**Background**

We sell toys and gadgets online and want a foldable camera quadcopter for first-time flyers. They fly in gardens and parks, with a 2.4 GHz hand controller and the picture on their phone over Wi-Fi. Most returns in this class are for broken propellers and arms, or for damage in the post.

**Goals**

- Folded, with propellers on: within 180 × 135 × 70 mm.
- Ready to fly: 200 g at most.
- Hover for 0.18 h (about 11 minutes) on a charge, on 17 W at 3.7 V nominal.
- Lift at least 1.4 times its own weight on a full battery.
- Camera view set by hand, from level to at least 40° down.
- The flyer can tell nose from tail at dusk.
- A customer can change a propeller blade or a whole arm with a small screwdriver and no soldering.

**Constraints**

- Volume: 100,000 a year.
- Factory cost: about €14, for a shop price under €50.
- Landing: the whole weight on one front corner at 5 g, from below or skidding. Take 8 N.
- The battery comes out without tools, cannot be fitted upside down, and charges from any 5 V USB supply that gives 0.5 A.
- It travels folded, and the arms must stay folded while it is handled and packed.
- Use: dry weather, 0 to 40 °C, grass and dust.
- Processes and suppliers are open.

The designer's answer:

**What the flight and the landing ask**

I plan on 150 g, but a first sum of the pieces comes nearer 170 g, so I size the drive for 170 g. Each of four rotors then hovers at 0.17 × 9.81 / 4 = 0.42 N. The structure takes 0.75 N per rotor at full throttle, and 8 N on a front foot.

**Decisions**

1. **Large, slow rotors.** A 140 mm rotor needs 0.42^1.5 / √(2 × 1.2 × 0.0154) = 1.4 W of ideal power in hover. A 55 mm propeller straight on the motor would need 140/55 times that, 3.6 W. At 60% rotor efficiency, four of those take 24 W at the shafts alone, against 17 W allowed. The rotor axes stand 192 mm apart across and 162 mm along, which leaves 22 mm between the front and rear discs.

2. **Geared brushed motors.** Brushless motors would each need a three-phase controller, which the €14 aim does not favour. I use 8.5 × 20 mm coreless motors with a 9-tooth pinion on a 54-tooth crown gear, 6 to 1.
   - Hover needs 1.4 / 0.6 = 2.3 W at 5,000 rpm, or 4.5 mN m. The drive gives 0.9 × 6 × 0.85 = 4.6 mN m.
   - Full throttle needs 5.6 W at 6,800 rpm, or 7.9 mN m. The drive's peak is 1.55 × 6 × 0.85 = 7.9 mN m, so nothing is in reserve.
   - The motor lies along the arm, which keeps the pod low.

3. **Arms on two levels.** The hinges are 82.5 mm apart along the body, and each arm is about 80 mm from hinge to rotor. On one level the folded arms would collide. Laid end to end they could reach only about 30 mm to the rotor axis, and the blades would cross the body's centreline. So the rear arms sit 30 mm lower and fold forward under the front shoulders. The rear hubs' screw heads are drawn 0.3 mm below the front floors. The craft stands on two front legs and two pads under the rear arms.

4. **A hinge that clicks.** Each arm's eye turns on a 5.8 mm post of the lower shell with 0.2 mm of play. A boss of the upper shell nests in the post and a screw joins them, so the post is held at both ends. A moulded tongue in the shoulder drops over a bump on the eye. I estimate that it lets go at 0.09 N m open, about 1.1 N at the rotor, so a front arm that is struck from ahead can fold back. Folded, it holds about 0.025 N m. A loose friction washer would be one more piece to fit.

5. **Arms as open channels with covers.** A closed tube cannot be moulded round a motor. The arm is an inverted channel, 12 mm wide, with crossed ribs against twist and four screws through its cover. One cover mould serves both front arms and another both rear arms.

6. **Drive in one carrier.** A PA6 carrier holds the motor in two jaws and the shaft in two bronze bushes, so one moulding sets the gear mesh. The crown gear's hub takes the lift against the lower bush.

7. **Folding blades.** Each blade turns on a 3.3 mm post between two plates. The post is longer than the eye is thick, so the screws cannot clamp the blade. Spin pulls the blades straight. Two screws free both blades.

8. **Legs.** Skidding gives 8 N × 21 mm = 168 N mm just below the leg's gusset. The hollow section there has a modulus of about 42 mm³, so the stress is 4 MPa, against a yield of about 40 MPa for ABS. The leg's one screw takes 8 × 32.5 / 6.3 = 41 N; its hold is not shown. At the hinge the upward load is 8 N × 88.5 mm = 0.71 N m. The floor below the eye and the ribs above it share this with the post. Alone, the post (16 mm³) would see 44 MPa, above its yield, so the shares must be worked out before release, or the post thickened.

9. **Camera tilted by hand.** A motor drive would add cost and mass. The lens housing turns on two 3 mm trunnions, and a squeezed O-ring on each keeps the setting. Stops stand at level and at 45° down.

10. **Battery as a cassette.** An 1,100 mAh cell holds 4.07 Wh; using 75% at 17 W gives 0.18 h. It slides in from the tail and latches. Bevelled lower edges meet filled corners in the door, so an upside-down pack stops at once. The charger is inside the pack, so no separate one is needed, but its heat is there too, so it charges at only 0.2 A.

11. **A back in three pieces.** The flanks are drawn in to a waist beside the folded front arms. A one-piece back would trap its mould core above that waist, so the roof is open and closed by a perforated cover and a tail cover.

12. **Two headlights** in the front shoulders mark the nose.

**Making, at 100,000 a year**

- Shells, covers, power button, arms, legs, deck, battery case and camera mounts: injection-moulded ABS, mostly with 1.0 to 1.1 mm walls, drafted. Slides form the chin, the waist and the headlight windows.
- Carrier, pinion, hubs and blades: moulded PA6. Crown gear: moulded acetal. Headlight lenses: moulded PC. Foot caps: moulded TPE.
- Rotor shaft: headed from stainless wire, drilled, tapped and ground.
- Flight, video, charge and headlight boards: FR-4, reflowed; the flight board's pin connectors are soldered afterwards. Barometer pad: die-cut foam.
- Bought: motors in CW and CCW pairs, bushes, cell, camera module, aerial, connectors, switch, O-rings, adhesive pads, screws.

**Wires**

- Two 1.0 mm leads per motor run through the arm, are pressed into forks in the eye, and leave through a notch with slack for folding. They end in plugs, so an arm changes without solder.
- Full throttle draws about 10.5 A through 12 A battery contacts.
- Four leads bring the video board its supply and a serial line. The camera ribbon drops into it from above.

**Assembly and service**

1. Press the bushes into the carrier and drop in the shaft. Press on the crown gear until it meets the lower bush, with a 0.15 mm feeler under the shaft's hexagon. Add the motor with its pinion.
2. Screw the legs to the front covers; close each arm over its drive.
3. Fit the camera, video board, battery deck and flight board in the lower shell.
4. Set the arms on their posts and plug in the motors.
5. Fit the lamps, button and covers to the upper shell, plug in the lamps, and close the body with six screws from below.
6. Fit the propellers. Weld the battery case round its cell and slide it in.

To change an arm, take out the battery and the six body screws, lift the top and pull one plug.

**Check against the brief**

- Folded size: met, 157 × 119 × 61 mm against 180 × 135 × 70 mm, with the blades turned back along the arms.
- Mass: 150 g planned, about 170 g estimated. Under 200 g either way; to be weighed.
- Hover on 17 W for 0.18 h: not shown. The planned 4.5 A × 3.7 V = 16.7 W leaves 2%, on a guessed rotor efficiency; if tests show more than 17 W, the craft must become lighter or its rotors more efficient.
- Lift: 4 × 0.75 / 1.67 = 1.8 times the weight before losses in cell and leads, about 1.6 after them. To be tested. On a half-full cell it falls to about 1.4.
- Camera: met, level to 45° down; 40° is asked.
- Nose and tail at dusk: to be tested. No lamp shows from behind; if that misleads flyers, a tail lamp must be added.
- Repair: met; blades and arms need only a screwdriver.
- Landing: the leg's section is met at 8 N; its screw, the arm cover that carries it and the hinge are to be tested. At 170 g, 5 g is 8.3 N, slightly over the given load.
- Battery: met for tool-free removal and keying. Charging from a 0.5 A supply is met on paper, since the charger takes 0.2 A and its lamp adds a little; to be tested. Set to 0.5 A, the charger alone would take all that the supply gives. A full charge takes at least 1.1 / 0.2 = 5.5 h, and longer if the cut-off pauses it in a hot room.
- Arms stay folded: to be tested. The hold is light, so the carton's tray must support the arms in the post. If they swing out in the hand, the eye's swell must grow.
- Grass and dust, 0 to 40 °C: to be tested; the drives are not sealed. If grit reaches the gears, the carriers' top slots must be closed.
- Cost: not costed; parts and labour must be priced against €14 before release. Brushed motors, hand tilt, shared cover moulds and moulded-in detents serve it.

Trade-off I accept:

- The rear arms must fold first, because the front legs come to stand beside the rear shoulders.

Risks I do not accept:

- Grit can rub in the 0.3 mm gap over the folded rear hubs. The hinge's play also lets them rise 0.2 × 80 / 12.7 = 1.3 mm, so they can touch the floors: the gap must grow or the play shrink.

- At 0.5 A the battery case might reach about 76 °C beside the charger with a flat cell in a room of 25 °C. At the 0.2 A that I set, the rise falls from 51 to 51 × 0.2 / 0.5 = 20 °C, so to about 45 °C, or 60 °C in a room of 40 °C; to be tested. The cell's thermistor, on the charger's temperature input, is to stop the charge before the cell passes 45 °C. This too is to be tested, at the cell's end beside the charger, since the thermistor's lead comes from the other end; if that end is the warmer, the limit is set lower by the difference.
- The perforated cover lies over the control aerial, and plating there would screen it. A lost link could send the craft into someone, so the cover has a metallic paint that does not conduct, which shines less; range is to be tested.

Please do not release the craft for sale until the cost, the hinge's post and the gap over the folded rear hubs are settled, and the charger at 0.2 A, its cut-off and the control range under the painted cover are tested.

design.py (build123d, millimetres) builds the pieces and their assembly, and ends with product, the parts list, where each made piece names the folder of its shop programs. Its other words: bodies: what moves as one, the first standing still; joins: how the copies of a body hold; joints: a tree, each at 0 in the pose drawn; stops: copies that meet at the end of a range; couples: gears, screws, belts and cables; followers: pushed along until they touch; cables: drawn only; order: each copy with the way it comes from, and how far; show: about six seconds of the product at work; limbs: a latch, tab or flap that bends as part of its piece; yearly: how many are made in a year; spec: the ratings, loads, sizes and flows of such a product; drives: what moves each axis; balances: it walks, flies, swims or balances. Part 1 of 3:

FILE: design.py
import functools
import math
from bisect import bisect

from build123d import *


# ---- Layout. The nose points to -y, so +x is the craft's left; sizes are those of that side
ROTOR_X, ROTOR_Y = 96, 81
ARM = {  # level: the arm's own z = 0, the top of its cover; turn: the way that it folds; window: the top of its slot in the shoulder; neck, tongue: bearings from the hinge
    "front": dict(rotor=(ROTOR_X, -ROTOR_Y), level=33.5, angle=-32, hinge=(27, -43.5), fold=110, turn=1, rim=-0.8, crank=-66.5, neck=65, eye=(-0.8, 11.6), window=12.1, neck_top=None, tongue=183),
    "rear": dict(rotor=(ROTOR_X, ROTOR_Y), level=3.5, angle=26.5, hinge=(27.5, 39), fold=116, turn=-1, rim=0, crank=-69.5, neck=130, eye=(1.8, 14.5), window=12.7, neck_top=9.4, tongue=180)}
ROTORS = {  # arm, side, sense of rotation, angle of the hub, swing of its two blades
    "front left": ("front", 1, -1, 31, (-17, -13)), "front right": ("front", -1, 1, 25, (-1, 0)),
    "rear left": ("rear", 1, 1, 39, (-25, -1)), "rear right": ("rear", -1, -1, 27, (-14, -3))}
WALL, THIN, DRAFT, RIB_DRAFT, PLAY = 1.1, 1.0, 1.0, 0.6, 0.1
SMALL = dict(d=1.4, length=5, pilot=1.15, depth=4.7, hole=1.6, head=2.7, well=3.0, boss=3.2)  # tapping screws
LONG = dict(SMALL, length=6, depth=5.7)
LARGE = dict(d=1.7, length=6, pilot=1.4, depth=5.6, hole=1.9, head=3.2, well=3.6, boss=3.6)

# ---- Body
NOSE_Y, TAIL_Y, BELLY_Z = -81, 66.8, 4
FLOOR_Z = BELLY_Z + WALL
SEAM_FRONT, SEAM_REAR, SEAM_STEP = 32.5, 15.5, (-12, -9)
BACK = [  # y, height of the back, half width at the front seam, lean of the flank
    (NOSE_Y, SEAM_FRONT, 15.8, 2), (-79, 37, 16.3, 2), (-74.5, 43, 17.1, 2), (-66, 49, 18, 2), (-55, 54, 18.5, 1.5), (-44, 57.1, 18.7, 1.5),
    (-28, 59.3, 18.7, 1.5), (-12, 58.8, 18.5, 2), (5, 57.5, 18.1, 2.5), (27, 56.8, 18, 3.3), (46, 57.2, 17.9, 3.7), (TAIL_Y, 57.4, 17.8, 4)]
BACK_STATIONS = [-82.5, -81, -79.5, -77.5, -75, -72, -68.5, -64.5, -60, -55, -49, -42, -35, -28, -20, -12, -4, 4, 12, 20, 28, 36, 43, 49, 54, 58.5]
CROWN, BACK_EDGE, NOSE_BOW, NOSE_CORNER, TAIL_CORNER, TAIL_EDGE = 1.4, 3.6, 1.5, 4.6, 5, 2.6
TUB = [  # z, y of the chin, half width
    (BELLY_Z, -53, 11.5), (5, -59, 14.7), (7.8, -65, 17.3), (12.7, -70.8, 18.35), (19.5, -75.8, 18.47), (26, -79.3, 18.58), (SEAM_FRONT, NOSE_Y, 18.7)]
TUB_STATIONS = [0, 0.3, 0.8, 1.6, 2.8, 4.3, 6.2, 8.5, 11.3, 14.5, 18, 21.5, 25, 28, 30.5]
WAIST = [(-7.5, 19.6, 19.8, 19.8), (-4.5, 17.5, 15.8, 16.6), (25, 16.5, 13.7, 15.9), (70, 14.7, 10.6, 14.9)]  # y, half width at crease, waist and ledge
CREASE_Z, WAIST_Z, LEDGE_Z, LEDGE_DROP = 49.3, 39, 26.5, 3.3
TAIL_SEAM_Y, SEAM_LINE = 60, (0.6, 0.25)  # a seam's line: wide, deep
FRONT_SHOULDER = [(12, -70), (34.2, -70), (34.2, -31.4), (26.8, -25.6), (23.8, -15.8), (12, -9.4)]
REAR_SHOULDER = [(14, 22), (34.3, 30.5), (36.2, 45), (24.4, 56.4), (14, 57.6)]
SHOULDER_TOP, SHOULDER_CORNER, SHOULDER_EDGE = {"front": 48.3, "rear": 21.2}, 2.2, 1.2
SPONSON_X, SPONSON_Y = 19.3, (24.6, 56.6)  # where the belly is squared off under the rear shoulders
REAR_FLOOR = [(10, SPONSON_Y[0]), (28, SPONSON_Y[0]), (28, 29.5), (33.8, 32), (34.6, 43.5), (29, 52), (24.3, 56.3), (10, SPONSON_Y[1])]
FRONT_FLOOR = [(18, -57.3), (33.3, -53.2), (34.2, -51.5), (34.2, -48), (33.5, -33), (18, -31)]
REAR_WINDOW_X = 22.8
SKID = dict(x=6.4, y=(-59.5, -45), z=1.5)
SIDE_VENTS, BELLY_VENTS = [-43.4, -39.6, -35.8, -32], 5
NOSE_PILLAR = (12.8, -58)
STOP_PEGS, PEG_D = {"front": (32.1, -49.8), "rear": (26.5, 51.4)}, 2.5  # pillars behind the stops of the open arms, pegged into the floors
FLOOR_TOP = {"front": SEAM_FRONT, "rear": FLOOR_Z}
FRAME_Y = -46.6  # the bulkhead that ties the front hinges' floors together

# ---- Covers of the back, and the button
GRILLE_EDGE = [(-55.3, 50.3), (-33, 49), (-13, 48.8), (-10.5, 52), (26.5, 52.3)]  # y, z
TAIL_COVER_Z, GRILLE_PROUD = 51.2, 0.3
HOLE_D, HOLE_PITCH, ROW_PITCH, FIRST_ROW, ROWS = 1.5, 3.9, 2.25, -53.1, 35
COVER_SCREWS = [FIRST_ROW + 4 * ROW_PITCH, FIRST_ROW + 32 * ROW_PITCH, 29.6, 59]  # y
SEAT_Z, SEAT_D, BAR_W = 50, 5.8, 6.8
BUTTON_Y, BUTTON_D, BUTTON_HOLE, BUTTON_TOP = 45.4, 10.2, 11.3, 57.2
BUTTON_DISH, BUTTON_RELIEF = (6.8, 0.25), (1.9, 0.7)  # dish: across, deep; the open ring in it: radius, wide
BUTTON_TAB, BUTTON_GAP, BUTTON_ARM = 1.2, 0.35, 10.3  # its spring tab, the gap over the switch, and the radius on which it swings

# ---- Headlight, about the middle of its window
LAMP_AT, LAMP_YAW, LAMP_LEAN = (26.5, -55.1, 39.2), 15, 8
LAMP_W, LAMP_H, LAMP_RIM, LAMP_DEPTH, PILLOW, PILLOWS = 11.8, 9.8, 0.6, 1.9, 1.3, (8, 6)
LAMP_SEAM = (-7.8, 8.6, -1.4)  # the seam that crosses the shoulder's face: from, to, height; a line in the upper shell
LAMP_BOARD, LAMP_BOARD_T, LAMP_PADS = (10.4, 8.4), 0.8, [(-3.2, 1.8), (-3.2, -1.8)]

# ---- Arm, about its rotor axis, +x outward
ARM_W, ARM_H, ARM_EDGE = 12, 11.6, 1.2
POD_R, POD_H, RING_TOP, RING_BORE, LIP_Z = 10.9, 13.6, 16.2, 9.05, 12.6
CRESCENT_R, CRESCENT_X, CRESCENT_H = 8.5, 4.8, 7.6
TAB_Y, TAB_D, TAB_H, POD_RIB = 11.5, 5, 6.3, (6.6, 2.4)  # the rib over each tab: wide at its buried root and at its crest
VENT_X, VENT_Y, VENT_PITCH, VENT = -21.3, 2.5, 7, (4.2, 2.1)
PAD_X, PAD_L, PAD_W, PAD_Z = -40.5, 19, {"front": 8.5, "rear": 10.5}, {"front": -2.8, "rear": -3.5}
PAD_RAMP, PAD_BOSS, PAD_SEAM = 2.4, 0.7, 5.2
ARM_SCREWS, TOWER_H, COVER_RIM, COVER_RIB_Y, COVER_LIP = [PAD_X, -59], 2.4, 2, 3, 1.4
RIB_RELIEF = (5.4, 1)  # in the front cover's ribs, round the crown gear's hub: across, deep
EYE_R, SLEEVE_D, EYE_BORE, POST_D, POST_SOCKET, NOTCH = 6.5, 7.9, 6, 5.8, 4.5, (3.4, 2.2)
ROOT_WALL, BRACE_Z = 1.9, 4.5  # the walls thicken toward the eye, and braces run down to this height
# A bump of the open arm's eye drops into the tongue's groove of 90 degrees, and lets go at 0.09 N m. Seated, it bends the tongue by 0.3,
# and bears on the one flank that presses the arm to its stop
TONGUE_AT, TONGUE_T, TONGUE_W, TONGUE_END, TONGUE_TURN, GROOVE = 6.55, 1.8, 10, 2.2, 4.2, 0.8
BUMP_R, BUMP_NOSE, BUMP_FLANK, BUMP_H, BUMP_DRAFT, BUMP_SHORT = 7.65, 0.6, 35, 4, 3, 0.6  # short: degrees by which it stays off the groove's middle
SWELL_AT, SWELL_D, SWELL_DRAFT, SWELL_PAST = 3.3, 9, 7, 27  # the eye's flank swells off centre; folded, its crest lies past the tongue's middle and keeps the arm in with 0.025 N m
THRUST_RIB, LEAD_D, LEAD_R = 5.5, 1.0, 4.7  # reach of the ribs over the eye; the motor's leads, and their circle in the eye
LEG_TOP, LEG_END, LEG_L, LEG_SCREW_X = (5.8, 13, 9.2), (7.5, 12.7, 6.8), 29.3, 3.8  # inner x, outer x, width
GUSSET, LEG_PANEL, LEG_BOSS = (-2.5, 11.5, 3.6), (3.2, 0.15), (20, 5.4, 0.7)  # tip's x, long, wide; long, proud; below the top, across, proud
FOOT_H, FOOT_SPIGOT, FOOT_GRIP = 3.2, (3.6, 5, 2.1), 0.15

# ---- Drive
MOTOR_D, MOTOR_L, MOTOR_SHAFT, MOTOR_OUT, MOTOR_X, MOTOR_Z = 8.5, 20, 1.0, 5, -10.3, 5.3
MOTOR_STOP, MOTOR_PAD, MOTOR_PAD_X = MOTOR_X - MOTOR_L - 0.25, (5, 5, 1.5), -26.8  # the pad is squeezed to 1.05 under the can, which it keeps from turning
MODULE, PINION_TEETH, CROWN_TEETH, PRESSURE, SHIFT, BACKLASH = 0.3, 9, 54, 20, 0.3, 0.12  # the rotor is drawn as it flies, lifted against its lower bush
PINION_TIP, PINION_ROOT, PINION_L, PINION_AT = 1.7, 1.05, 3, 0.7
BUSH, BUSH_Z, CARRIER_TOP, JAW_END = (2, 4, 2), 5.1, 16.9, -23
CROWN_FACE, CROWN_TIP, CROWN_ROOT, CROWN_HUB = (7.8, 8.2, 8.6), 1.17, 1.85, (1.6, BUSH_Z)  # tip and root: below the motor's axis
FLANGE_R, LUG_W, LUG_Z = 9.55, 3, TAB_H - THIN  # the carrier's lugs lie between the cover's tabs and the arm
ROTOR_FLOAT, SHAFT_STEP = 0.15, BUSH_Z + 0.4  # the journal ends inside the lower bush, clear of the gear
JOURNAL, KNURL_D, HEX_AF, HEX_Z, TAP_DEPTH, DRILL_DEPTH = 1.97, 1.5, 3.2, (CARRIER_TOP + ROTOR_FLOAT, 22.6), 3.4, 4.2

# ---- Propeller
PROP_R, PIVOT_X, HUB_L, HUB_W, HUB_T, HUB_Z, HUB_TOP = 70, 7.6, 23.5, 8.5, 1.8, 19.5, 27
HUB_POST, PIVOT_D, PIVOT_RING, HUB_FLOOR, HEAD_SINK = 5.6, 3.3, 7.2, 1.2, 0.8
BLADE_Z, BLADE_EYE, BLADE_EYE_T, BLADE_ROOT, BLADE_EDGE = 23.25, 8, 2.7, (11.6, 7), 0.6
CAMBER = 0.06  # of the chord
BLADE = [  # radius, leading edge, trailing edge, blade angle, thickness
    (12.5, 3.2, -3.2, 8, 1.1), (15.5, 5.2, -5.6, 16, 1.2), (18.5, 6.4, -8.4, 20, 1.2), (21.5, 6.6, -9.5, 21.5, 1.2), (26, 6.4, -9.2, 21.5, 1.15), (34, 5.9, -8.1, 19.5, 1.1),
    (43, 5.2, -6.8, 17, 1), (52, 4.6, -5.6, 15, 0.9), (61, 4, -4.4, 13, 0.85), (67, 3.6, -3.6, 11.5, 0.8), (69, 3.4, -3.3, 11, 0.8), (PROP_R, 2.6, -2.5, 11, 0.75)]
BLADE_SWING = {"ahead": 121.5, "astern": 119.5}

# ---- Camera, about its trunnions
CAMERA_AT, CAMERA_TILT, CAMERA_DOWN = (0, -64, 17.5), 30, 45
BARREL_R, BARREL_W, BARREL_BACK, TUBE_D, TUBE_L, TRUNNION_D = 6.4, 11.6, 2.5, 5.2, 10.8, 3
SADDLE_X, SADDLE_W, SADDLE_D, CLAMP_H, CLAMP_FOOT, CLAMP_PEG, CLAMP_SCREW, EAR = 7.8, 3.6, 4.7, 3.6, 1.2, -4, 5, (9, 3.8)
SLOT_W, SLOT_UP, CHIN_PAD = 6.2, 8, (10.5, 15.5, 0.8)
MODULE_W, RIBBON_SLOT = 8, (6.6, 0.9)

# ---- Battery and boards
BATTERY_W, BATTERY_Y, BATTERY_Z = 28, (-3, 76), (6.6, 20)
RIM_Z, KEY, NOSE_CHAMFER = BATTERY_Z[1] - THIN, 2.4, (0.8, 0.5)  # key: the bevel of its lower edges, which the door follows
CELL, CELL_Y, TAPE, GUARD = (25, 55, 9), 9, (20, 40, 0.5), (23, 14, 0.25)
CELL_Z, CELL_END = BATTERY_Z[0] + THIN + TAPE[2], CELL_Y + CELL[1]
LINTEL = (14, 0.3, 1.3)  # lip over the battery's door: wide, proud, high
LATCH_W, LATCH_T, LATCH_ROOT, LATCH_END, LATCH_TURN = 19, (1.8, 1.4), 53, 73.5, 5.3  # thick at its root, and from the catch on
CATCH_W, CATCH_Y, CATCH_H, CATCH_RAMP = 12, 65.1, 1.1, 20
GRIP_RIBS = [(68.3, 1.8, 0.4), (70.6, 2.4, 0.7), (72.9, 3, 1)]  # y, height on the latch, height under the tray
CONTACT_W, CONTACT_Z, BLADE_PITCH, CONTACT_FLANGE = 9, 13, 4, (12, 1)
PLUG_L, SOCKET_L, FLANGE_AT = 4, 6, 1.15
CHARGE_AT, CHARGE_SIZE, CHARGE_T, CHARGE_LEDGE, CHARGE_PADS = (0, 70.3, 9.2), (25, 9), 0.8, 1.5, [(9.6, y) for y in (2.8, 0, -2.8)]
USB, USB_MOUTH, PORT_W, CHARGE_LAMP = (7.5, 5, 2.5), (6.9, 3.5, 1.85), 15, (5.9, 1.5)  # USB micro-B; the lamp's x and its window
USB_Y, USB_Z = CHARGE_AT[1] + CHARGE_SIZE[1] / 2 + 0.65, CHARGE_AT[2] + CHARGE_T
DECK_Z, DECK_Y, DECK_FLARE, DECK_POSTS = 20.3, (-6, 64.3), (3, 0.9), [(x, y) for y in (-2, 51) for x in (15.9, -15.9)]
GUIDE_X, GUIDE_Z, FENCE_Y = 14.4, 12, (18, 51)  # the tunnel's walls rise to the deck where the rear motors' leads lie behind them
BOARD_T = 1.0
FLIGHT_AT, FLIGHT_SIZE, FLIGHT_HOLES = (0, 19, 24.3), (25, 64), [(x, y) for y in (-21.5, 29) for x in (9.6, -9.6)]
MOTOR_SOCKETS = {"front left": (8.8, -14.8), "front right": (-8.8, -14.8), "rear left": (8.8, 21.8), "rear right": (-8.8, 21.8)}
LEAD_SOCKETS = {"left lamp": (8.8, -27.8), "right lamp": (-8.8, -27.8)}
SOCKETS = MOTOR_SOCKETS | LEAD_SOCKETS | {"video": (-8.8, 5.7)}
SUPPLY_AT, BAROMETER, AERIAL_PAD = (0, BATTERY_Y[0] - PLUG_L / 2 - FLIGHT_AT[1]), (0, -11.5), (10.4, 9)
SWITCH_AT, SWITCH_H, SWITCH_TRAVEL = (0, BUTTON_Y - FLIGHT_AT[1]), 9.5, 0.25
VIDEO_AT, VIDEO_SIZE, VIDEO_HOLES = (0, -26, 10), (28, 38), [(11.4, -16.2), (-11.4, 16.2)]
AERIAL, AERIAL_AT, FOAM = (20, 6, 0.2), (-28, 24), (5, 4, 1)  # foam: side, thickness, corner
VIDEO_PADS, RIBBON_AT, COAX_AT = [(-11.6, 0.8 + 3.6 * k) for k in range(4)], (0, -14), (7.5, 14.2)
JST_EH, JST_PH, JST_PH4, SOCKET_H, SOCKET_WALL = (3.8, 7.5), (4.5, 5.9), (4.5, 9.9), 6, 0.6  # 3 A for the motors, 2 A for the rest; the video board's has four poles


def tan(degrees):
    return math.tan(math.radians(degrees))


def polar(centre, r, degrees):
    return (centre[0] + r * math.cos(math.radians(degrees)), centre[1] + r * math.sin(math.radians(degrees)))


def faired(rows, column):
    """A smooth function through one column of the rows that never overshoots, and runs on straight past the ends."""
    s, v = [r[0] for r in rows], [r[column] for r in rows]
    rate = [(v[k + 1] - v[k]) / (s[k + 1] - s[k]) for k in range(len(s) - 1)]
    slope = [rate[0], *(2 * p * q / (p + q) if p * q > 0 else 0 for p, q in zip(rate, rate[1:])), rate[-1]]

    def value(at):
        if not s[0] < at < s[-1]:
            k = 0 if at <= s[0] else -1
            return v[k] + slope[k] * (at - s[k])
        k = bisect(s, at) - 1
        h = s[k + 1] - s[k]
        t = (at - s[k]) / h
        return (1 + 2 * t) * (1 - t) ** 2 * v[k] + t * (1 - t) ** 2 * h * slope[k] + t * t * (3 - 2 * t) * v[k + 1] + t * t * (t - 1) * h * slope[k + 1]
    return value


def inside(curve, at, inset):
    """The curve that runs one wall below the given one."""
    return (min if inset >= 0 else max)(curve(at + inset * math.sin(a)) - inset * math.cos(a) for a in (math.radians(k) for k in range(-90, 91, 3)))


def outline(*runs):
    """A closed wire: two points are a line, more a Bezier curve."""
    return Wire([Edge.make_line(*r) if len(r) == 2 else Edge.make_bezier(*r) for r in runs])


def across(points):
    return [(-x, y, z) for x, y, z in reversed(points)]


@functools.cache
def back(inset=0.0):
    """Nose, back and flanks, running on below the seam."""
    top, half, lean = (faired(BACK, k) for k in (1, 2, 3))
    stations = [(y, 0) for y in BACK_STATIONS]
    stations += [(TAIL_Y - TAIL_CORNER + (TAIL_CORNER - inset) * math.sin(a), 1 - math.cos(a)) for a in map(math.radians, (0, 22, 42, 60, 78))]
    wires = []
    for y, closed in stations:
        height = lambda behind: inside(top, y - behind, inset) - closed ** 1.5 * (TAIL_EDGE - inset)
        full = math.tanh(max(top(y) - SEAM_FRONT - 4, 0) / 9)
        flank = lambda z: inside(half, y, inset) - closed * (TAIL_CORNER - inset) - tan(lean(y)) * (z - SEAM_FRONT)
        point = lambda x, z: (x, y - tan(1.5) * (z - SEAM_REAR) * min(max((y - 20) / 30, 0), 1), z)
        ridge, eaves, side, base = height(0), height(NOSE_BOW) - CROWN * full, height(NOSE_CORNER - inset) - (CROWN + BACK_EDGE - inset) * full, 8 - inset
        x = flank(eaves) - BACK_EDGE + inset
        knee = eaves - 2 * (ridge - eaves) * (BACK_EDGE - inset) / x
        corner = [point(flank(side), side), point(flank(knee), knee), point(x, eaves)]
        wall = [point(flank(base), base), corner[0]]
        wires.append(outline(wall, corner, [corner[2], point(0, 2 * ridge - eaves), point(-x, eaves)], across(corner), across(wall), [across(wall)[1], wall[0]]))
    return Solid.make_loft(wires)


@functools.cache
def tub(inset=0.0):
    """Chin and belly, running on above the seam."""
    chin, half = faired(TUB, 1), faired(TUB, 2)
    wires = []
    for rise in TUB_STATIONS:
        z = BELLY_Z + inset + rise
        y, w = -inside(lambda at: -chin(at), z, inset), inside(half, z, inset)
        narrow = 1.7 + 1.3 * math.sin(math.pi * min(rise / 26, 1) ** 0.6)
        edge, tail, r = BACK_EDGE + 0.8 - inset, TAIL_Y - inset - 0.35 * (half(SEAM_REAR) - half(z)) + tan(1) * (z - SEAM_REAR), TAIL_CORNER - inset
        x = w - narrow - edge
        corner = [(x, y + NOSE_BOW, z), (w - narrow - 0.5, y + NOSE_BOW * (1 + 2 * (edge - 0.5) / x), z), (w - narrow, y + NOSE_CORNER + 1 - inset, z)]
        cheek = [corner[2], (w, y + 18, z), (w, y + 31, z)]
        side = [cheek[2], (w + 0.6, tail - r, z)]
        stern = [side[1], (w + 0.6, tail - 0.45 * r, z), (w + 0.6 - 0.45 * r, tail, z), (w + 0.6 - r, tail, z)]
        wires.append(outline([across(corner)[2], (0, y - NOSE_BOW, z), corner[0]], corner, cheek, side, stern, [stern[3], across(stern)[0]], across(stern), across(side), across(cheek), across(corner)))
    return Solid.make_loft(wires)


@functools.cache
def waist(inset=0.0):
    """The hollow in the +x flank; with an inset, all that lies outboard of the wall's inside."""
    wires = []
    for k, (y, crease, narrow, ledge) in enumerate(WAIST):
        y -= inset * (k < 2)
        upper = (crease - 1.4 * inset, y, CREASE_Z - 0.3 * inset)
        eaves = (upper[0] + 0.3, y, 62) if inset else (upper[0] + 3, y, CREASE_Z + 3)
        foot = (ledge - inset, y, LEDGE_Z - 0.7 * inset)
        shelf = (foot[0] + 6, y, foot[2] - LEDGE_DROP)
        middle = (narrow - inset, y, WAIST_Z)
        wires.append(outline([eaves, upper], [upper, middle], [middle, foot], [foot, shelf],
                             [shelf, (30, y, shelf[2])], [(30, y, shelf[2]), (30, y, eaves[2])], [(30, y, eaves[2]), eaves]))
    return Solid.make_loft(wires, ruled=True)


def both(solid):
    return [solid, solid.mirror(Plane.YZ)]


def lamp_plane():
    """On the face of the front shoulder, z outward."""
    normal = Vector(0, -1, tan(LAMP_LEAN)).normalized().rotate(Axis.Z, LAMP_YAW)
    return Plane(LAMP_AT, Vector(1, 0, 0).rotate(Axis.Z, LAMP_YAW), normal)


def side_view(points, reach=60):
    """A bar across the body, of this outline in y and z."""
    return Solid.extrude(Face(Wire.make_polygon([(-reach, y, z) for y, z in points])), (2 * reach, 0, 0))


@functools.cache
def shoulder(end, inset=0.0):
    """The housing over an arm's root."""
    base, top = FLOOR_TOP[end], SHOULDER_TOP[end] - inset
    with BuildPart() as housing:
        with BuildSketch(Plane.XY.offset(base - inset)) as plan:
            Polygon(*(FRONT_SHOULDER if end == "front" else REAR_SHOULDER), align=None)
            if inset:
                offset(amount=-inset, kind=Kind.INTERSECTION)
            fillet([v for v in plan.vertices() if v.X > 20 and v.Y > -60], SHOULDER_CORNER - inset)
        extrude(amount=top - base + inset, taper=DRAFT)
        if end == "front":
            with BuildSketch(Plane((*LAMP_AT[:2], 0), Vector(0, 1, 0).rotate(Axis.Z, LAMP_YAW), lamp_plane().x_dir)):
                face = lambda z: (inset + tan(LAMP_LEAN) * (z - LAMP_AT[2]), z)
                with BuildLine():
                    Bezier(face(44.5), face(top), (11, top))
                    Polyline((11, top), (11, 55), (-25, 55), (-25, 25), face(25), face(44.5))
                make_face()
            extrude(amount=30, both=True, mode=Mode.SUBTRACT)
        if not inset:
            fillet([e for e in housing.edges() if e.bounding_box().min.Z > top - 0.01 and e.center().X > (33 if end == "front" else 16)], SHOULDER_EDGE)
    return housing.part.solid()


def to_arm(end, point):
    """A point of the body's plan, in the arm's own."""
    v = (Vector(*point) - Vector(*ARM[end]["rotor"])).rotate(Axis.Z, -ARM[end]["angle"])
    return (v.X, v.Y)


def arm_place(end, side):
    a = ARM[end]
    return Pos(side * a["rotor"][0], a["rotor"][1], a["level"]) * Rot(0, 0, a["angle"] if side > 0 else 180 - a["angle"])


def mean_line(r, lead, trail, angle):
    """The control points of a blade section's arch, from leading to trailing edge."""
    chord = lead - trail
    return [(r - PIVOT_X, -y, y * tan(angle) + z) for y, z in ((lead, 0), (lead - 0.4 * chord, 2 * CAMBER * chord), (trail, 0))]


def blade_section(r, lead, trail, angle, thick):
    arch = list(zip(mean_line(r, lead, trail, angle), (BLADE_EDGE / 2, thick - BLADE_EDGE / 2, BLADE_EDGE / 2)))
    upper, lower = [(x, y, z + half) for (x, y, z), half in arch], [(x, y, z - half) for (x, y, z), half in arch[::-1]]
    return outline(upper, [upper[2], lower[0]], lower, [lower[2], upper[0]])


def stud(at, d, z0, z1, draft=RIB_DRAFT):
    """A round boss or core pin, d across at z0, drafted toward z1."""
    h, plane = abs(z1 - z0), Plane((*at, z0), (1, 0, 0), (0, 0, z1 - z0))
    return Solid.make_cone(d / 2, d / 2 - h * tan(draft), h, plane) if draft else Solid.make_cylinder(d / 2, h, plane)


def rounded(points, z, radius):
    plan = Face(Wire.make_polygon([(*p, z) for p in points]))
    return (plan.fillet_2d(radius, plan.vertices()) if radius else plan).outer_wire()


def slab(points, z0, z1, draft=RIB_DRAFT, radius=0):
    """A rib or pocket of this plan at z0, drafted toward z1."""
    prism = Solid.extrude(Face(rounded(points, z0, radius)), (0, 0, z1 - z0))
    sides = [f for f in prism.faces() if abs(f.normal_at().Z) < 0.5]
    return prism.draft(sides, Plane((0, 0, z0), z_dir=(0, 0, z1 - z0)), draft) if draft else prism


def rect(x0, x1, y0, y1):
    return [(x0, y0), (x1, y0), (x1, y1), (x0, y1)]


def tapered(x0, x1, y0, y1, z0, z1, draft=RIB_DRAFT):
    """A straight rib or pocket, of these sizes at z0, drafted toward z1."""
    return slab(rect(x0, x1, y0, y1), z0, z1, draft)


def from_arm(end, point, fold=0):
    """A point of the arm's plan in the body's, with the arm folded so far."""
    a = ARM[end]
    v = (Vector(*point) - Vector(*to_arm(end, a["hinge"]))).rotate(Axis.Z, a["angle"] + a["turn"] * fold) + Vector(*a["hinge"])
    return (v.X, v.Y)


def about_hinge(end, bearing):
    return Pos(*ARM[end]["hinge"]) * Rot(0, 0, bearing)


def eye_heights(end):
    return [ARM[end]["level"] + z for z in ARM[end]["eye"]]


def above_seam():
    return side_view([(-110, SEAM_FRONT), (SEAM_STEP[0], SEAM_FRONT), (SEAM_STEP[1], SEAM_REAR), (100, SEAM_REAR), (100, 90), (-110, 90)], 70)


# ---------------------------------------------------------------- arms

def arm_plan(end, inset=0.0):
    a, half = ARM[end], ARM_W / 2 - inset
    hinge = to_arm(end, a["hinge"])
    neck = polar(hinge, EYE_R - 0.5, a["neck"] - a["angle"])
    slope = math.atan2(ARM_W / 2 - neck[1], a["crank"] - neck[0])
    return [(0, -half), (0, half), (a["crank"] + inset * math.tan(slope / 2), half), (neck[0] + inset * math.sin(slope), neck[1] - inset * math.cos(slope)), (hinge[0], -half)]


def root_room(end, inset):
    a = ARM[end]
    return slab(arm_plan(end, inset), -3, (a["neck_top"] or ARM_H) - inset, DRAFT)


def braces():
    """Crossed ribs through the screws' towers keep the open channel from twisting"""
    run, rise = ARM_SCREWS[0] - ARM_SCREWS[1], ARM_W - 1.4
    half, slant = math.hypot(run, rise) / 2, math.degrees(math.atan2(rise, run))
    return [tapered(-half, half, -WALL / 2, WALL / 2, ARM_H - THIN / 2, BRACE_Z).moved(Pos(x, 0) * Rot(0, 0, s * slant)) for x in ARM_SCREWS for s in (1, -1)]


def arm_room(end, inset):
    """The hollow of beam, pod and crescent."""
    a = ARM[end]
    with BuildPart() as room:
        add(slab(arm_plan(end, inset), a["rim"], ARM_H - inset, DRAFT))
        add(tapered(-100, a["crank"] + 2, -20, 20, 20, -2).cut(root_room(end, inset * ROOT_WALL / THIN)), mode=Mode.SUBTRACT)
        add(stud((0, 0), 2 * (POD_R - 1.1 * inset), a["rim"], LIP_Z))
        add(stud((CRESCENT_X, 0), 2 * (CRESCENT_R - inset), a["rim"], CRESCENT_H - inset, DRAFT))
    return room.part


def eye_place(end, bearing):
    """On the eye's underside, x toward that bearing of the open arm."""
    a = ARM[end]
    return Pos(*to_arm(end, a["hinge"]), a["eye"][0]) * Rot(0, 0, bearing - a["angle"])


def lead_bearing(end):
    return ARM[end]["tongue"] - ARM[end]["turn"] * ARM[end]["fold"] / 2


def lead_notch(end):
    return tapered(SLEEVE_D / 2 + 0.8, SWELL_AT + SWELL_D / 2 + 0.3, -NOTCH[0] / 2, NOTCH[0] / 2, -0.5, NOTCH[1]).moved(eye_place(end, lead_bearing(end)))


def fork_bearings(end):
    return [first_web(end) + 90, lead_bearing(end) - 32]


def first_web(end):
    """The bearing of the web that lies in line with the arm's wall."""
    a = ARM[end]
    return a["angle"] + math.degrees(math.asin((ROOT_WALL / 2 - ARM_W / 2 - to_arm(end, a["hinge"])[1]) / EYE_R))


def eye_webs(end):
    """They tie the sleeve to the eye; two are forks, into which the motor's leads are pressed"""
    low, high = ARM[end]["eye"]
    web = lambda w: tapered(SLEEVE_D / 2 - 0.5, EYE_R - 0.6, -w / 2, w / 2, high - low - THIN / 2, 0)
    fork = web(1.2).cut(tapered(LEAD_R - LEAD_D / 2, LEAD_R + LEAD_D / 2, -1, 1, 0, NOTCH[1], 2))
    return [one.moved(eye_place(end, bearing)) for one, bearing in zip((web(2.2), web(1.2), fork, fork), (first_web(end), first_web(end) - 90, *fork_bearings(end)))]


def bump(end):
    """Its top slopes, to lead the tongue over it as the body is closed"""
    a, run = ARM[end], 3.3
    half, apex = run * tan(BUMP_FLANK), BUMP_R + BUMP_NOSE * (1 / math.sin(math.radians(BUMP_FLANK)) - 1)
    levels = [(apex, 0), (apex - BUMP_H * tan(BUMP_DRAFT), BUMP_H), (apex - 1.3, BUMP_H + 2)]
    wedge = Solid.make_loft([rounded([(x - run, -half), (x, 0), (x - run, half)], z, BUMP_NOSE) for x, z in levels], ruled=True)
    return wedge.moved(eye_place(end, a["tongue"] + a["turn"] * BUMP_SHORT))


def swell(end):
    a = ARM[end]
    return stud((SWELL_AT, 0), SWELL_D, 0, a["eye"][1] - a["eye"][0] - THIN / 2, SWELL_DRAFT).moved(eye_place(end, a["tongue"] - a["turn"] * (a["fold"] - SWELL_PAST)))


def pod_tabs(width, z0, z1, draft=RIB_DRAFT):
    """On both sides of the pod: a straight tab that ends round about its screw."""
    with BuildPart() as tab:
        with BuildSketch(Plane.XY.offset(z0)):
            Polygon(*rect(-width / 2, width / 2, CROWN_FACE[-1], TAB_Y), align=None)
            with Locations((0, TAB_Y)):
                Circle(width / 2)
        extrude(amount=z1 - z0, taper=draft)
    return [tab.part.solid(), tab.part.solid().mirror(Plane.XZ)]


def tab_notches():
    return pod_tabs(TAB_D + 2 * PLAY, -THIN, TAB_H)


def pod_ribs():
    (root, crest), tip = POD_RIB, TAB_Y + SMALL["boss"] / 2
    rib = slab([(-root / 2, POD_R - 2.4), (root / 2, POD_R - 2.4), (crest / 2, tip), (-crest / 2, tip)], TAB_H, POD_H - 0.3, radius=1.2)
    return [rib, rib.mirror(Plane.XZ)]


@functools.cache
def arm_shell(end):
    a = ARM[end]
    hinge, (low, high), rim = to_arm(end, a["hinge"]), a["eye"], a["rim"]
    with BuildPart() as arm:
        add(slab(arm_plan(end), rim, ARM_H, DRAFT))
        fillet([e for e in arm.edges().group_by(Axis.Z)[-1] if e.bounding_box().size.X > 8], ARM_EDGE)
        if a["neck_top"]:  # the neck is stepped above and below, to pass between the shoulder and its floor
            add([tapered(-100, a["crank"], -20, 20, ARM_H + 0.1, a["neck_top"]), tapered(-100, a["crank"], -20, 20, rim - 0.1, low)], mode=Mode.SUBTRACT)
        add(stud(hinge, 2 * EYE_R, low, high, DRAFT))
        add([bump(end), swell(end)])
        with BuildSketch(Plane.XZ):  # pod with its trim ring
            with BuildLine():
                shoulder_r = POD_R - 0.2
                Polyline((RING_BORE + THIN, RING_TOP), (0, RING_TOP), (0, rim), (POD_R, rim), (shoulder_r, POD_H), (shoulder_r - 0.2, POD_H), (shoulder_r - 0.25, POD_H + 0.7))
                ThreePointArc((shoulder_r - 0.25, POD_H + 0.7), (10.2, POD_H + 1.5), (RING_BORE + THIN, RING_TOP))
            make_face()
        revolve(axis=Axis.Z)
        crescent = stud((CRESCENT_X, 0), 2 * CRESCENT_R, rim, CRESCENT_H, DRAFT)
        add([crescent.fillet(0.5, crescent.edges().group_by(Axis.Z)[-1]), *pod_ribs()])
        add([arm_room(end, THIN), stud((0, 0), 2 * RING_BORE + 0.1, LIP_Z - 1, RING_TOP + 1), stud(hinge, 2 * (EYE_R - THIN), low, high - THIN, DRAFT)], mode=Mode.SUBTRACT)
        add([stud(hinge, SLEEVE_D + 0.2, high - THIN / 2, low), *(stud((x, 0), SMALL["boss"], ARM_H - THIN / 2, TOWER_H) for x in ARM_SCREWS)])
        add(Part().fuse(*braces()) & slab(arm_plan(end, 0.3), BRACE_Z - 1, ARM_H, DRAFT))
        add(eye_webs(end))
        add(tapered(MOTOR_STOP - WALL, MOTOR_STOP, 0.6 - ARM_W / 2, ARM_W / 2 - 0.6, ARM_H - THIN / 2, MOTOR_Z + 2.4))  # keeps the motor in its jaws
        if end == "front":  # bears on the cover's rim, over the leg
            add(tapered(POD_R - 0.5, CRESCENT_X + CRESCENT_R - THIN / 2, -WALL / 2, WALL / 2, CRESCENT_H - THIN / 2, COVER_RIM))
        add([stud(hinge, EYE_BORE, low, high + 1), stud(hinge, EYE_BORE + 0.6, low, low + 0.4, 45), lead_notch(end), *tab_notches()], mode=Mode.SUBTRACT)
        add([stud((0, s * TAB_Y), SMALL["pilot"], TAB_H, TAB_H + SMALL["depth"]) for s in (1, -1)] + [stud((x, 0), SMALL["pilot"], TOWER_H, TOWER_H + LONG["depth"]) for x in ARM_SCREWS], mode=Mode.SUBTRACT)
        with BuildSketch(Plane.XY.offset(ARM_H + 0.1)):  # vents over the motor
            with Locations((VENT_X, 0)):
                with GridLocations(VENT_PITCH, 2 * VENT_Y, 3, 2):
                    SlotOverall(*VENT)
        extrude(amount=-THIN - 0.3, mode=Mode.SUBTRACT)
    return arm.part


def mirrored(shape):
    with BuildPart() as part:
        add(shape.mirror(Plane.XZ))
    return part.part


def make_front_left_arm():
    return arm_shell("front")


def make_front_right_arm():
    return mirrored(arm_shell("front"))


def make_rear_left_arm():
    return arm_shell("rear")


def make_rear_right_arm():
    return mirrored(arm_shell("rear"))


def cover_seats(end):
    """Where the screws of an arm cover stand: place, mouth of the well, top of the tower."""
    return [((0, s * TAB_Y), -THIN, LUG_Z) for s in (1, -1)] + [((x, 0), PAD_Z[end] if x == PAD_X else -THIN, TOWER_H) for x in ARM_SCREWS]


def pad(end, inset=0.0):
    """Ramped at both ends."""
    length, half = PAD_L / 2 - 1.6 * inset, PAD_W[end] / 2 - inset
    levels = [(length, half, 0 if inset else -THIN / 2), (length - PAD_RAMP, half - 0.2, PAD_Z[end] + PAD_BOSS + inset)]
    return Solid.make_loft([rounded(rect(PAD_X - x, PAD_X + x, -y, y), z, 0.6) for x, y, z in levels], ruled=True)


def arm_cover(end):
    """The front cover lies inside the arm's skirt, the rear one on its rim."""
    inset = THIN + 1.5 * PLAY if end == "front" else 0
    seats, face = cover_seats(end), PAD_Z[end] + PAD_BOSS
    with BuildPart() as cover:
        with BuildSketch(Plane.XY.offset(-THIN)):
            Polygon(*rect(ARM[end]["crank"] + (2.5 if inset else 0.3), 0, inset - ARM_W / 2, ARM_W / 2 - inset), align=None)
            Circle(POD_R - 1.1 * inset)
            with Locations((CRESCENT_X, 0)):
                Circle(CRESCENT_R - inset)
        extrude(amount=THIN)
        add(pod_tabs(TAB_D, -THIN, TAB_H - PLAY))
        add([stud((0, 0), 2 * CROWN_FACE[-1] + 0.8, 0, TAB_H, -RIB_DRAFT), *pod_tabs(LUG_W + 2 * PLAY, LUG_Z, TAB_H, -RIB_DRAFT)], mode=Mode.SUBTRACT)
        if end == "front":  # a rim and two ribs carry the leg to the tabs and to the carrier's jaws
            plan = lambda less, z0, z1: stud((0, 0), 2 * (POD_R - 1.1 * inset - less), z0, z1).fuse(stud((CRESCENT_X, 0), 2 * (CRESCENT_R - inset - less), z0, z1))
            rim, bays = plan(0.05, 0, COVER_RIM), plan(WALL + 0.05, COVER_RIM, 0)
            ribs = [tapered(-POD_R, 2 * POD_R, y - 0.7, y + 0.7, 0, COVER_RIM) for y in (COVER_RIB_Y, -COVER_RIB_Y)]
            relief = stud((0, 0), RIB_RELIEF[0], COVER_RIM, COVER_RIM - RIB_RELIEF[1])
            add(rim.cut(bays.cut(*ribs), relief, tapered(-20, MOTOR_X + THIN + PLAY, -12, 12, COVER_RIM, 0, 0)))
            edge = ARM_W / 2 - inset - 0.05
            add([tapered(PAD_X, MOTOR_X + 2.5, y, y + THIN, 0, COVER_LIP) for y in (edge - THIN, -edge)])  # the rim runs on, low, under the jaws' corners
        add([pad(end), stud((PAD_X, 0), PAD_W[end] - 2, face, PAD_Z[end], 10)])
        add(pad(end, THIN).cut(tapered(PAD_X - 2.7, PAD_X + 2.7, -6, 6, 0, -5, -3)), mode=Mode.SUBTRACT)
        half, x = PAD_W[end] / 2 - 0.1 - SEAM_LINE[1], PAD_X + PAD_SEAM
        add([tapered(x, x + SEAM_LINE[0], y, y + 2, -THIN, face, -3) for y in (half, -half - 2)], mode=Mode.SUBTRACT)
        add([stud(at, TAB_D, mouth + THIN / 2 * (mouth < -THIN), top) for at, mouth, top in seats[2:]])
        if end == "front":  # spigot that enters the leg
            add(slab(rect(LEG_TOP[0] + WALL + PLAY, LEG_TOP[1] - WALL - PLAY, -2.9, 2.9), -THIN, -THIN - 1.5, 4, 0.8))
            with Locations((LEG_SCREW_X, 0, 0)):
                Hole(SMALL["hole"] / 2, THIN)
        for at, mouth, top in seats:
            add([stud(at, SMALL["well"], mouth, top - THIN), stud(at, SMALL["hole"], top, top - 2)], mode=Mode.SUBTRACT)
    return cover.part


def make_front_arm_cover():
    return arm_cover("front")


def make_rear_arm_cover():
    return arm_cover("rear")


def leg_loft(inner, outer, side, radius, z0, z1):
    """A length of the leg's taper, set in from its inner face, outer face and sides."""
    wires = []
    for z in (z0, z1):
        x0, x1, w = (p + (q - p) * (-THIN - z) / LEG_L for p, q in zip(LEG_TOP, LEG_END))
        wires.append(rounded(rect(x0 + inner, x1 - outer, side - w / 2, w / 2 - side), z, radius))
    return Solid.make_loft(wires, ruled=True)


def foot_plan(grow):
    x = (LEG_END[0] + LEG_END[1]) / 2
    return rect(x - FOOT_SPIGOT[0] / 2 - grow, x + FOOT_SPIGOT[0] / 2 + grow, -FOOT_SPIGOT[1] / 2 - grow, FOOT_SPIGOT[1] / 2 + grow)


def leg_face():
    """On the leg's inner face at the middle of its boss, z outward."""
    slope = (LEG_END[0] - LEG_TOP[0]) / LEG_L
    return Plane((LEG_TOP[0] + slope * LEG_BOSS[0], 0, -THIN - LEG_BOSS[0]), (0, 1, 0), (-1, 0, -slope))


def make_leg():
    top, end = -THIN, -THIN - LEG_L
    tip, length, width = GUSSET
    with BuildPart() as leg:
        with BuildSketch(Plane.XZ):  # gusset, which takes the screw
            Polygon((tip, top), (LEG_TOP[0] + 0.9, top - length), (LEG_TOP[0] + 0.9, top), align=None)
        extrude(amount=width, both=True)
        add(slab([(tip, 0.2 - width / 2), (LEG_END[0], -width / 2), (LEG_END[0], width / 2), (tip, width / 2 - 0.2)], top, end, 0), mode=Mode.INTERSECT)
        add([leg_loft(0, 1.9, 0, 0.6, top, end), leg_loft(1, 0, 0.45, 1.4, top, end), leg_loft(2.2, 2.3, -LEG_PANEL[1], 0.1, top, top - LEG_PANEL[0])])
        add(stud((0, 0), LEG_BOSS[1], -0.1, LEG_BOSS[2], 15).moved(leg_face().location))
        add(stud((0, 0), SMALL["well"], LEG_BOSS[2], 0, 15).moved(leg_face().location), mode=Mode.SUBTRACT)
        add(slab(foot_plan(0), end, end - FOOT_SPIGOT[2], 0.5, 0.6))
        add([leg_loft(WALL, WALL, 0.45 + WALL, 0.7, top, end + THIN), stud((LEG_SCREW_X, 0), SMALL["pilot"], top, top - SMALL["depth"])], mode=Mode.SUBTRACT)
    return leg.part


def make_foot_cap():
    top = -THIN - LEG_L
    with BuildPart() as foot:
        add(slab(foot_plan(1), top, top - FOOT_H, 2, 1.3))
        fillet(foot.edges().group_by(Axis.Z)[0], 0.6)
        add(slab(foot_plan(-FOOT_GRIP), top, top - FOOT_SPIGOT[2] - PLAY, 0.5, 0.6), mode=Mode.SUBTRACT)
    return foot.part


# ---------------------------------------------------------------- drive

def motor_place():
    return Pos(MOTOR_X, 0, MOTOR_Z) * Rot(0, 90, 0)


def motor_seat():
    """The room of can and pinion, and the slits between the jaws."""
    with BuildPart() as seat:
        with Locations(motor_place()):
            Cylinder(MOTOR_D / 2 - 0.04, 25, align=(Align.CENTER, Align.CENTER, Align.MAX))
            Cylinder(PINION_TIP + 0.25, 2.2 * THIN)
            with Locations((0, 0, -2.5)):
                Box(3, ARM_W, 22.5, align=(Align.CENTER, Align.CENTER, Align.MAX))
    return seat.part


def hangers():
    """They run down the pod's wall from the carrier's flange to its lugs."""
    top = LIP_Z - 1.1
    ring = stud((0, 0), 2 * FLANGE_R + 2 * (top - LUG_Z) * tan(RIB_DRAFT), LUG_Z, top).cut(stud((0, 0), 2 * FLANGE_R - 2.2, LUG_Z, top))
    return ring & tapered(-LUG_W / 2, LUG_W / 2, -POD_R, POD_R, LUG_Z, top, -RIB_DRAFT)


def make_drive_carrier():
    """Holds the motor in two jaws, square to the rotor shaft; its top is the black bell that shows above the pod.

    The pod's two screws clamp its lugs, and the cover presses its jaws to the arm's roof.
    """
    bell, half, face, bracket = RING_BORE - PLAY, ARM_W / 2 - THIN - 0.25, MOTOR_X + THIN, MOTOR_Z + 2.4
    with BuildPart() as carrier:
        with BuildSketch(Plane.XZ):
            Polygon((0, BUSH_Z), (2.9, BUSH_Z), (3, CARRIER_TOP - 0.9), (bell - 1, CARRIER_TOP - 0.9), (bell - 0.9, LIP_Z - 1.1), (FLANGE_R, LIP_Z - 1.1), (FLANGE_R, LIP_Z - PLAY),
                    (bell, LIP_Z - PLAY), (bell - 0.08, CARRIER_TOP - 0.4), (bell - 0.5, CARRIER_TOP), (0, CARRIER_TOP), align=None)
        revolve(axis=Axis.Z)
        add([tapered(MOTOR_X, -7.6, -2, 2, LIP_Z - 1, bracket), tapered(-8.4, -7.6, -2, 2, CARRIER_TOP - 0.5, LIP_Z - 1)])  # bracket
        split(bisect_by=Plane.YZ.offset(face))
        with BuildSketch(Plane.YZ.offset(JAW_END)):
            with Locations((0, MOTOR_Z)):
                Circle(MOTOR_Z)
                Polygon((half, 0), (half - 0.1, 6), (0.1 - half, 6), (-half, 0), (0.1 - half, -6), (half - 0.1, -6), align=None, mode=Mode.INTERSECT)
        extrude(amount=face - JAW_END)
        add(tapered(face, face + 1, -ARM_W / 2, ARM_W / 2, bracket, 0, -RIB_DRAFT), mode=Mode.SUBTRACT)
        add(tapered(-8.6, -2, -0.45, 0.45, CARRIER_TOP - 0.5, bracket))  # web
        add([hangers(), *(lug.cut(stud((0, 0), 2 * FLANGE_R - THIN, LUG_Z, TAB_H, 0)) for lug in pod_tabs(LUG_W, LUG_Z, TAB_H))])
        add([stud((0, s * TAB_Y), SMALL["hole"], TAB_H, LUG_Z) for s in (1, -1)], mode=Mode.SUBTRACT)
        add(motor_seat(), mode=Mode.SUBTRACT)
        add([stud((0, 0), BUSH[1] - 0.05, BUSH_Z, BUSH_Z + BUSH[2], 0), stud((0, 0), BUSH[1] - 0.05, CARRIER_TOP, CARRIER_TOP - BUSH[2], 0), stud((0, 0), 3.2, BUSH_Z, CARRIER_TOP)], mode=Mode.SUBTRACT)
        with BuildSketch(Plane.XY.offset(CARRIER_TOP)):
            for bearing in (22, 112, 202, 292):
                SlotArc(Edge.make_circle(6.6, start_angle=bearing, end_angle=bearing + 46), 1.7)
        extrude(amount=-1, mode=Mode.SUBTRACT)
    return carrier.part


def pinion_half_angle(r):
    """Half a tooth of the pinion at radius r, in radians."""
    base = MODULE * PINION_TEETH / 2 * math.cos(math.radians(PRESSURE))
    involute = lambda a: math.tan(a) - a
    return (math.pi / 2 + 2 * SHIFT * tan(PRESSURE)) / PINION_TEETH + involute(math.radians(PRESSURE)) - involute(math.acos(min(base / r, 1)))


def make_pinion():
    base = MODULE * PINION_TEETH / 2 * math.cos(math.radians(PRESSURE))
    radii = [base + (PINION_TIP - base) * f for f in (0, 0.25, 0.6, 1)]
    with BuildPart() as pinion:
        with BuildSketch():
            with BuildLine():
                pitch = 360 / PINION_TEETH
                at = lambda k, r, side: polar((0, 0), r, k * pitch + side * math.degrees(pinion_half_angle(r)))
                for k in range(PINION_TEETH):
                    Line(at(k, PINION_ROOT, -1), at(k, base, -1))
                    Spline(*(at(k, r, -1) for r in radii))
                    Line(at(k, PINION_TIP, -1), at(k, PINION_TIP, 1))
                    Spline(*(at(k, r, 1) for r in radii[::-1]))
                    Polyline(at(k, base, 1), at(k, PINION_ROOT, 1), at(k + 1, PINION_ROOT, -1))
            make_face()
            Circle(MOTOR_SHAFT / 2 - 0.015, mode=Mode.SUBTRACT)
        extrude(amount=PINION_L)
    return pinion.part


def crown_tooth():
    """At each radius the tooth is that of the rack which the pinion rolls on there."""
    base, wires = MODULE * PINION_TEETH / 2 * math.cos(math.radians(PRESSURE)), []
    for radius in CROWN_FACE:
        rolling = radius * PINION_TEETH / CROWN_TEETH
        thick = 2 * math.pi * radius / CROWN_TEETH - 2 * rolling * pinion_half_angle(rolling) - BACKLASH
        half = lambda depth: thick / 2 + (depth - rolling) * math.tan(math.acos(base / rolling))
        wires.append(Wire.make_polygon([(radius, s * half(depth), MOTOR_Z - depth) for s, depth in ((1, CROWN_ROOT + 0.02), (1, CROWN_TIP), (-1, CROWN_TIP), (-1, CROWN_ROOT + 0.02))]))
    return Solid.make_loft(wires, ruled=True)

def make_crown_gear():
    web, rim = MOTOR_Z - CROWN_ROOT, CROWN_FACE[-1] + 0.05
    with BuildPart() as gear:
        with BuildSketch(Plane.XZ):
            bore = KNURL_D / 2 - 0.03
            Polygon((bore, CROWN_HUB[0]), (2.1, CROWN_HUB[0]), (2.2, web - THIN), (rim, web - THIN), (rim, web), (2.2, web), (2.1, CROWN_HUB[1]), (bore + 0.1, CROWN_HUB[1]), (bore, CROWN_HUB[1] - 0.2), align=None)
        revolve(axis=Axis.Z)
        with PolarLocations(0, CROWN_TEETH, 180 / CROWN_TEETH):
            add(crown_tooth())
        with Locations((0, 0, web)):
            with PolarLocations(5, 4, 45):
                Hole(1.4)
    return gear.part


def make_rotor_shaft():
    """The gear is pressed on until it meets the lower bush, with a feeler gauge under the hexagon: that sets the rotor's float."""
    with BuildPart() as shaft:
        with BuildSketch(Plane.XZ):
            tip = CROWN_HUB[0]
            Polygon((0, tip), (KNURL_D / 2 - 0.15, tip), (KNURL_D / 2, tip + 0.25), (KNURL_D / 2, SHAFT_STEP), (JOURNAL / 2, SHAFT_STEP), (JOURNAL / 2, HEX_Z[0]), (0, HEX_Z[0]), align=None)
        revolve(axis=Axis.Z)
        with BuildSketch(Plane.XY.offset(HEX_Z[0])):
            RegularPolygon(HEX_AF / 2, 6, major_radius=False)
        extrude(amount=HEX_Z[1] - HEX_Z[0])
        with BuildSketch(Plane.XZ):  # M1.6 for the hub screw
            top = HEX_Z[1]
            Polygon((0, top), (0, top - DRILL_DEPTH - 0.37), (0.625, top - DRILL_DEPTH), (0.625, top - TAP_DEPTH), (0.8, top - TAP_DEPTH), (0.8, top), align=None)
        revolve(axis=Axis.Z, mode=Mode.SUBTRACT)
    return shaft.part


def make_bush():
    with BuildPart() as bush:
        with BuildSketch():
            Circle(BUSH[1] / 2)
            Circle(BUSH[0] / 2, mode=Mode.SUBTRACT)
        extrude(amount=BUSH[2])
        chamfer([e for e in bush.edges().filter_by(GeomType.CIRCLE) if e.radius > BUSH[0] / 2 + 0.1], 0.2)
    return bush.part


def make_motor_can():
    with BuildPart() as can:
        Cylinder(MOTOR_D / 2, MOTOR_L, align=(Align.CENTER, Align.CENTER, Align.MAX))
        fillet(can.edges().group_by(Axis.Z)[-1], 0.4)
        with Locations((0, 0, 0.2)):
            Cylinder(1.5, 0.6)  # nose of the front bearing
        with Locations((0, 0, -MOTOR_L)):
            Cylinder(MOTOR_D / 2 - 0.5, 0.8, mode=Mode.SUBTRACT)  # the brush cap lies inside the rim
        with Locations((0, 0, 0.5)):
            Hole(MOTOR_SHAFT / 2 + 0.03, MOTOR_L - 1.5)
    return can.part


def sheet(length, width, thickness, corner):
    with BuildPart() as cut:
        with BuildSketch():
            RectangleRounded(length, width, corner)
        extrude(amount=thickness)
    return cut.part


def make_motor_pad():
    return sheet(*MOTOR_PAD, 0.5)


def make_motor_shaft():
    with BuildPart() as shaft:
        with Locations((0, 0, MOTOR_OUT)):
            Cylinder(MOTOR_SHAFT / 2, MOTOR_OUT + MOTOR_L - 3, align=(Align.CENTER, Align.CENTER, Align.MAX))
        chamfer(shaft.edges().group_by(Axis.Z)[-1], 0.1)
    return shaft.part


# ---------------------------------------------------------------- propeller

def make_hub():
    """The lower plate, with the posts that keep the screws from clamping the blades."""
    under, ring = HUB_TOP - HUB_T, BLADE_Z - BLADE_EYE_T / 2 - PLAY
    with BuildPart() as hub:
        with BuildSketch(Plane.XY.offset(HUB_Z)):
            SlotOverall(HUB_L, HUB_W)
        extrude(amount=HUB_T)
        fillet(hub.edges().filter_by(Plane.XY), 0.4)
        add([stud((0, 0), HUB_POST + 0.8, HUB_Z, HEX_Z[0] + 0.3, 3), stud((0, 0), HUB_POST, HUB_Z + HUB_T, under)])
        add(tapered(-HUB_POST / 2 - 0.3, HUB_POST / 2 + 0.3, -0.45, 0.45, HUB_Z + HUB_T, under))  # ribs of the post
        for x in (PIVOT_X, -PIVOT_X):
            add([stud((x, 0), PIVOT_RING, HUB_Z + HUB_T, ring, 10), stud((x, 0), PIVOT_D, ring, under)])
            add(stud((x, 0), LARGE["pilot"], under, HUB_Z), mode=Mode.SUBTRACT)
        with BuildSketch(Plane.XY.offset(HEX_Z[0])):
            RegularPolygon(HEX_AF / 2 + 0.08, 6, major_radius=False)
        extrude(amount=HEX_Z[1] - HEX_Z[0], taper=RIB_DRAFT, mode=Mode.SUBTRACT)
        add([stud((0, 0), HEX_AF + 0.9, HEX_Z[0] + 0.3, HEX_Z[0] + 0.8, 45), stud((0, 0), LARGE["well"], under, HEX_Z[1] + HUB_FLOOR), stud((0, 0), 1.8, under, HEX_Z[1] - 1)], mode=Mode.SUBTRACT)
    return hub.part


def make_hub_plate():
    under, ring = HUB_TOP - HUB_T, BLADE_Z + BLADE_EYE_T / 2 + PLAY
    with BuildPart() as plate:
        with BuildSketch(Plane.XY.offset(under)):
            SlotOverall(HUB_L, HUB_W)
        extrude(amount=HUB_T)
        fillet(plate.edges().group_by(Axis.Z)[-1], 0.6)
        add([stud((x, 0), PIVOT_RING, under, ring, 10) for x in (PIVOT_X, -PIVOT_X)])
        add([stud((x, 0), PIVOT_D + 0.15, ring, under, 5) for x in (PIVOT_X, -PIVOT_X)], mode=Mode.SUBTRACT)
        with Locations((0, 0, HUB_TOP)):
            Hole(LARGE["well"] / 2)
            with Locations((PIVOT_X, 0), (-PIVOT_X, 0)):
                CounterBoreHole(LARGE["hole"] / 2, LARGE["well"] / 2, HEAD_SINK)
    return plate.part


def make_blade_b():
    """About its pivot; it lifts when it turns clockwise."""
    with BuildPart() as part:
        with BuildSketch():
            Circle(BLADE_EYE / 2)
            with Locations((BLADE_ROOT[0] / 2, 0)):
                SlotOverall(*BLADE_ROOT)
            Polygon(*rect(0, BLADE_ROOT[0] / 2, -BLADE_ROOT[1] / 2, BLADE_ROOT[1] / 2), align=None)
        extrude(amount=BLADE_EYE_T / 2, both=True)
        fillet(part.edges().filter_by(Plane.XY), 0.4)
        add(Solid.make_loft([blade_section(*row) for row in BLADE]))
        with Locations((0, 0, BLADE_EYE_T / 2)):
            Hole(PIVOT_D / 2 + PLAY)
    return part.part


def make_blade_a():
    return mirrored(make_blade_b())


# ---------------------------------------------------------------- upper shell and its covers

def back_room(inset):
    """Inside the upper shell. Above the waist the tail wall opens upward, since the mould's top half forms it."""
    end = TAIL_Y - 2.7 * inset
    return back(inset).cut(*both(waist(inset)), side_view([(end + 2 * inset, 24), (end, WAIST_Z), (end + 0.4, 62), (80, 62), (80, 24)]))


def arm_window(end):
    """What the arm's root sweeps through the shoulder's wall; the window's edges are the arm's stops."""
    a, gap = ARM[end], ARM_W / 2 + 0.02
    z0, z1 = a["level"] + a["rim"], a["level"] + a["window"]
    x = to_arm(end, a["hinge"])[0]
    if end == "front":
        plan = [from_arm(end, (x, -gap)), from_arm(end, (x + 30, -gap)), (55, -5), from_arm(end, (x + 40, gap), a["fold"]), from_arm(end, (a["crank"], gap), a["fold"])]
    else:
        crank, neck = (Vector(*from_arm(end, p)) for p in arm_plan(end, -0.02)[2:4])
        far = neck + (crank - neck) * 1.6
        plan = [(REAR_WINDOW_X, 18), (45, 18), (45, far.Y), (far.X, far.Y), (neck.X, neck.Y), (REAR_WINDOW_X, 33)]
    return slab(plan, z0, z1, DRAFT).fuse(slab(plan, z0, z0 - 0.5, 0))


def roof_opening():
    y = GRILLE_EDGE[-1][0]
    return side_view([(GRILLE_EDGE[0][0], 70), *GRILLE_EDGE, (y + 0.2, TAIL_COVER_Z), (80, TAIL_COVER_Z), (80, 70)])


def lamp_window():
    """Its inboard and lower sides flare under the lens's rim, so that a slide draws straight ahead."""
    w, h = (LAMP_W + PLAY) / 2 - LAMP_RIM, (LAMP_H + PLAY) / 2 - LAMP_RIM
    ends = [rounded(rect(-w, w, -h, h), -WALL - 0.15, 0), rounded(rect(-w - 0.4, w, -h - 0.25, h), 0.15, 0)]
    return Solid.make_loft(ends, ruled=True).moved(lamp_plane().location)


def lamp_seam():
    (x0, x1, y), (wide, deep) = LAMP_SEAM, SEAM_LINE
    return tapered(x0, x1, y - wide / 2, y + wide / 2, 0.15, -deep, 20).moved(lamp_plane().location)


def key_bevels(inset=0.0):
    """What lies outside the bevels of the battery's lower edges."""
    x, z = BATTERY_W / 2 - KEY - inset * math.sqrt(2), BATTERY_Z[0]
    corner = Face(Wire.make_polygon([(x - 2, -10, z - 2), (x + 6, -10, z - 2), (x + 6, -10, z + 6)]))
    return both(Solid.extrude(corner, (0, 100, 0)))


def tail_seams():
    """A line down each flank, behind the rear shoulder."""
    half, lean = faired(BACK, 2)(TAIL_SEAM_Y), faired(BACK, 3)(TAIL_SEAM_Y)
    floor = lambda z: half - tan(lean) * (z - SEAM_FRONT) - SEAM_LINE[1]
    ends = [rounded(rect(floor(z), floor(z) + 1, TAIL_SEAM_Y - w / 2, TAIL_SEAM_Y + w / 2), z, 0) for z, w in ((SEAM_REAR, SEAM_LINE[0]), (LEDGE_Z, SEAM_LINE[0] + 0.25))]
    return both(Solid.make_loft(ends, ruled=True))


def battery_door():
    """Its lower corners are filled, so that a battery that is upside down stops here."""
    half = BATTERY_W / 2 + 0.3
    up, down = (tapered(-half, half, TAIL_Y - 8, TAIL_Y + 2, SEAM_REAR, z) for z in (DECK_Z, BATTERY_Z[0] - PLAY))
    return up.fuse(down.cut(*key_bevels(-0.3)))


def sponson_room():
    """Where the lower shell stands between the rear shoulders."""
    return tapered(-SPONSON_X - PLAY, SPONSON_X + PLAY, 15, 62, SEAM_REAR, 0, -RIB_DRAFT)


def pivots():
    """The screws that close the body: place, and height of the face where boss and post meet."""
    return [(ARM[end]["hinge"], eye_heights(end)[1] - POST_SOCKET) for end in ARM] + [(NOSE_PILLAR, SEAM_FRONT - POST_SOCKET)]


def bar_z(y):
    return SHOULDER_TOP["front"] - WALL if y < SEAM_STEP[0] else WAIST_Z - WALL / 2
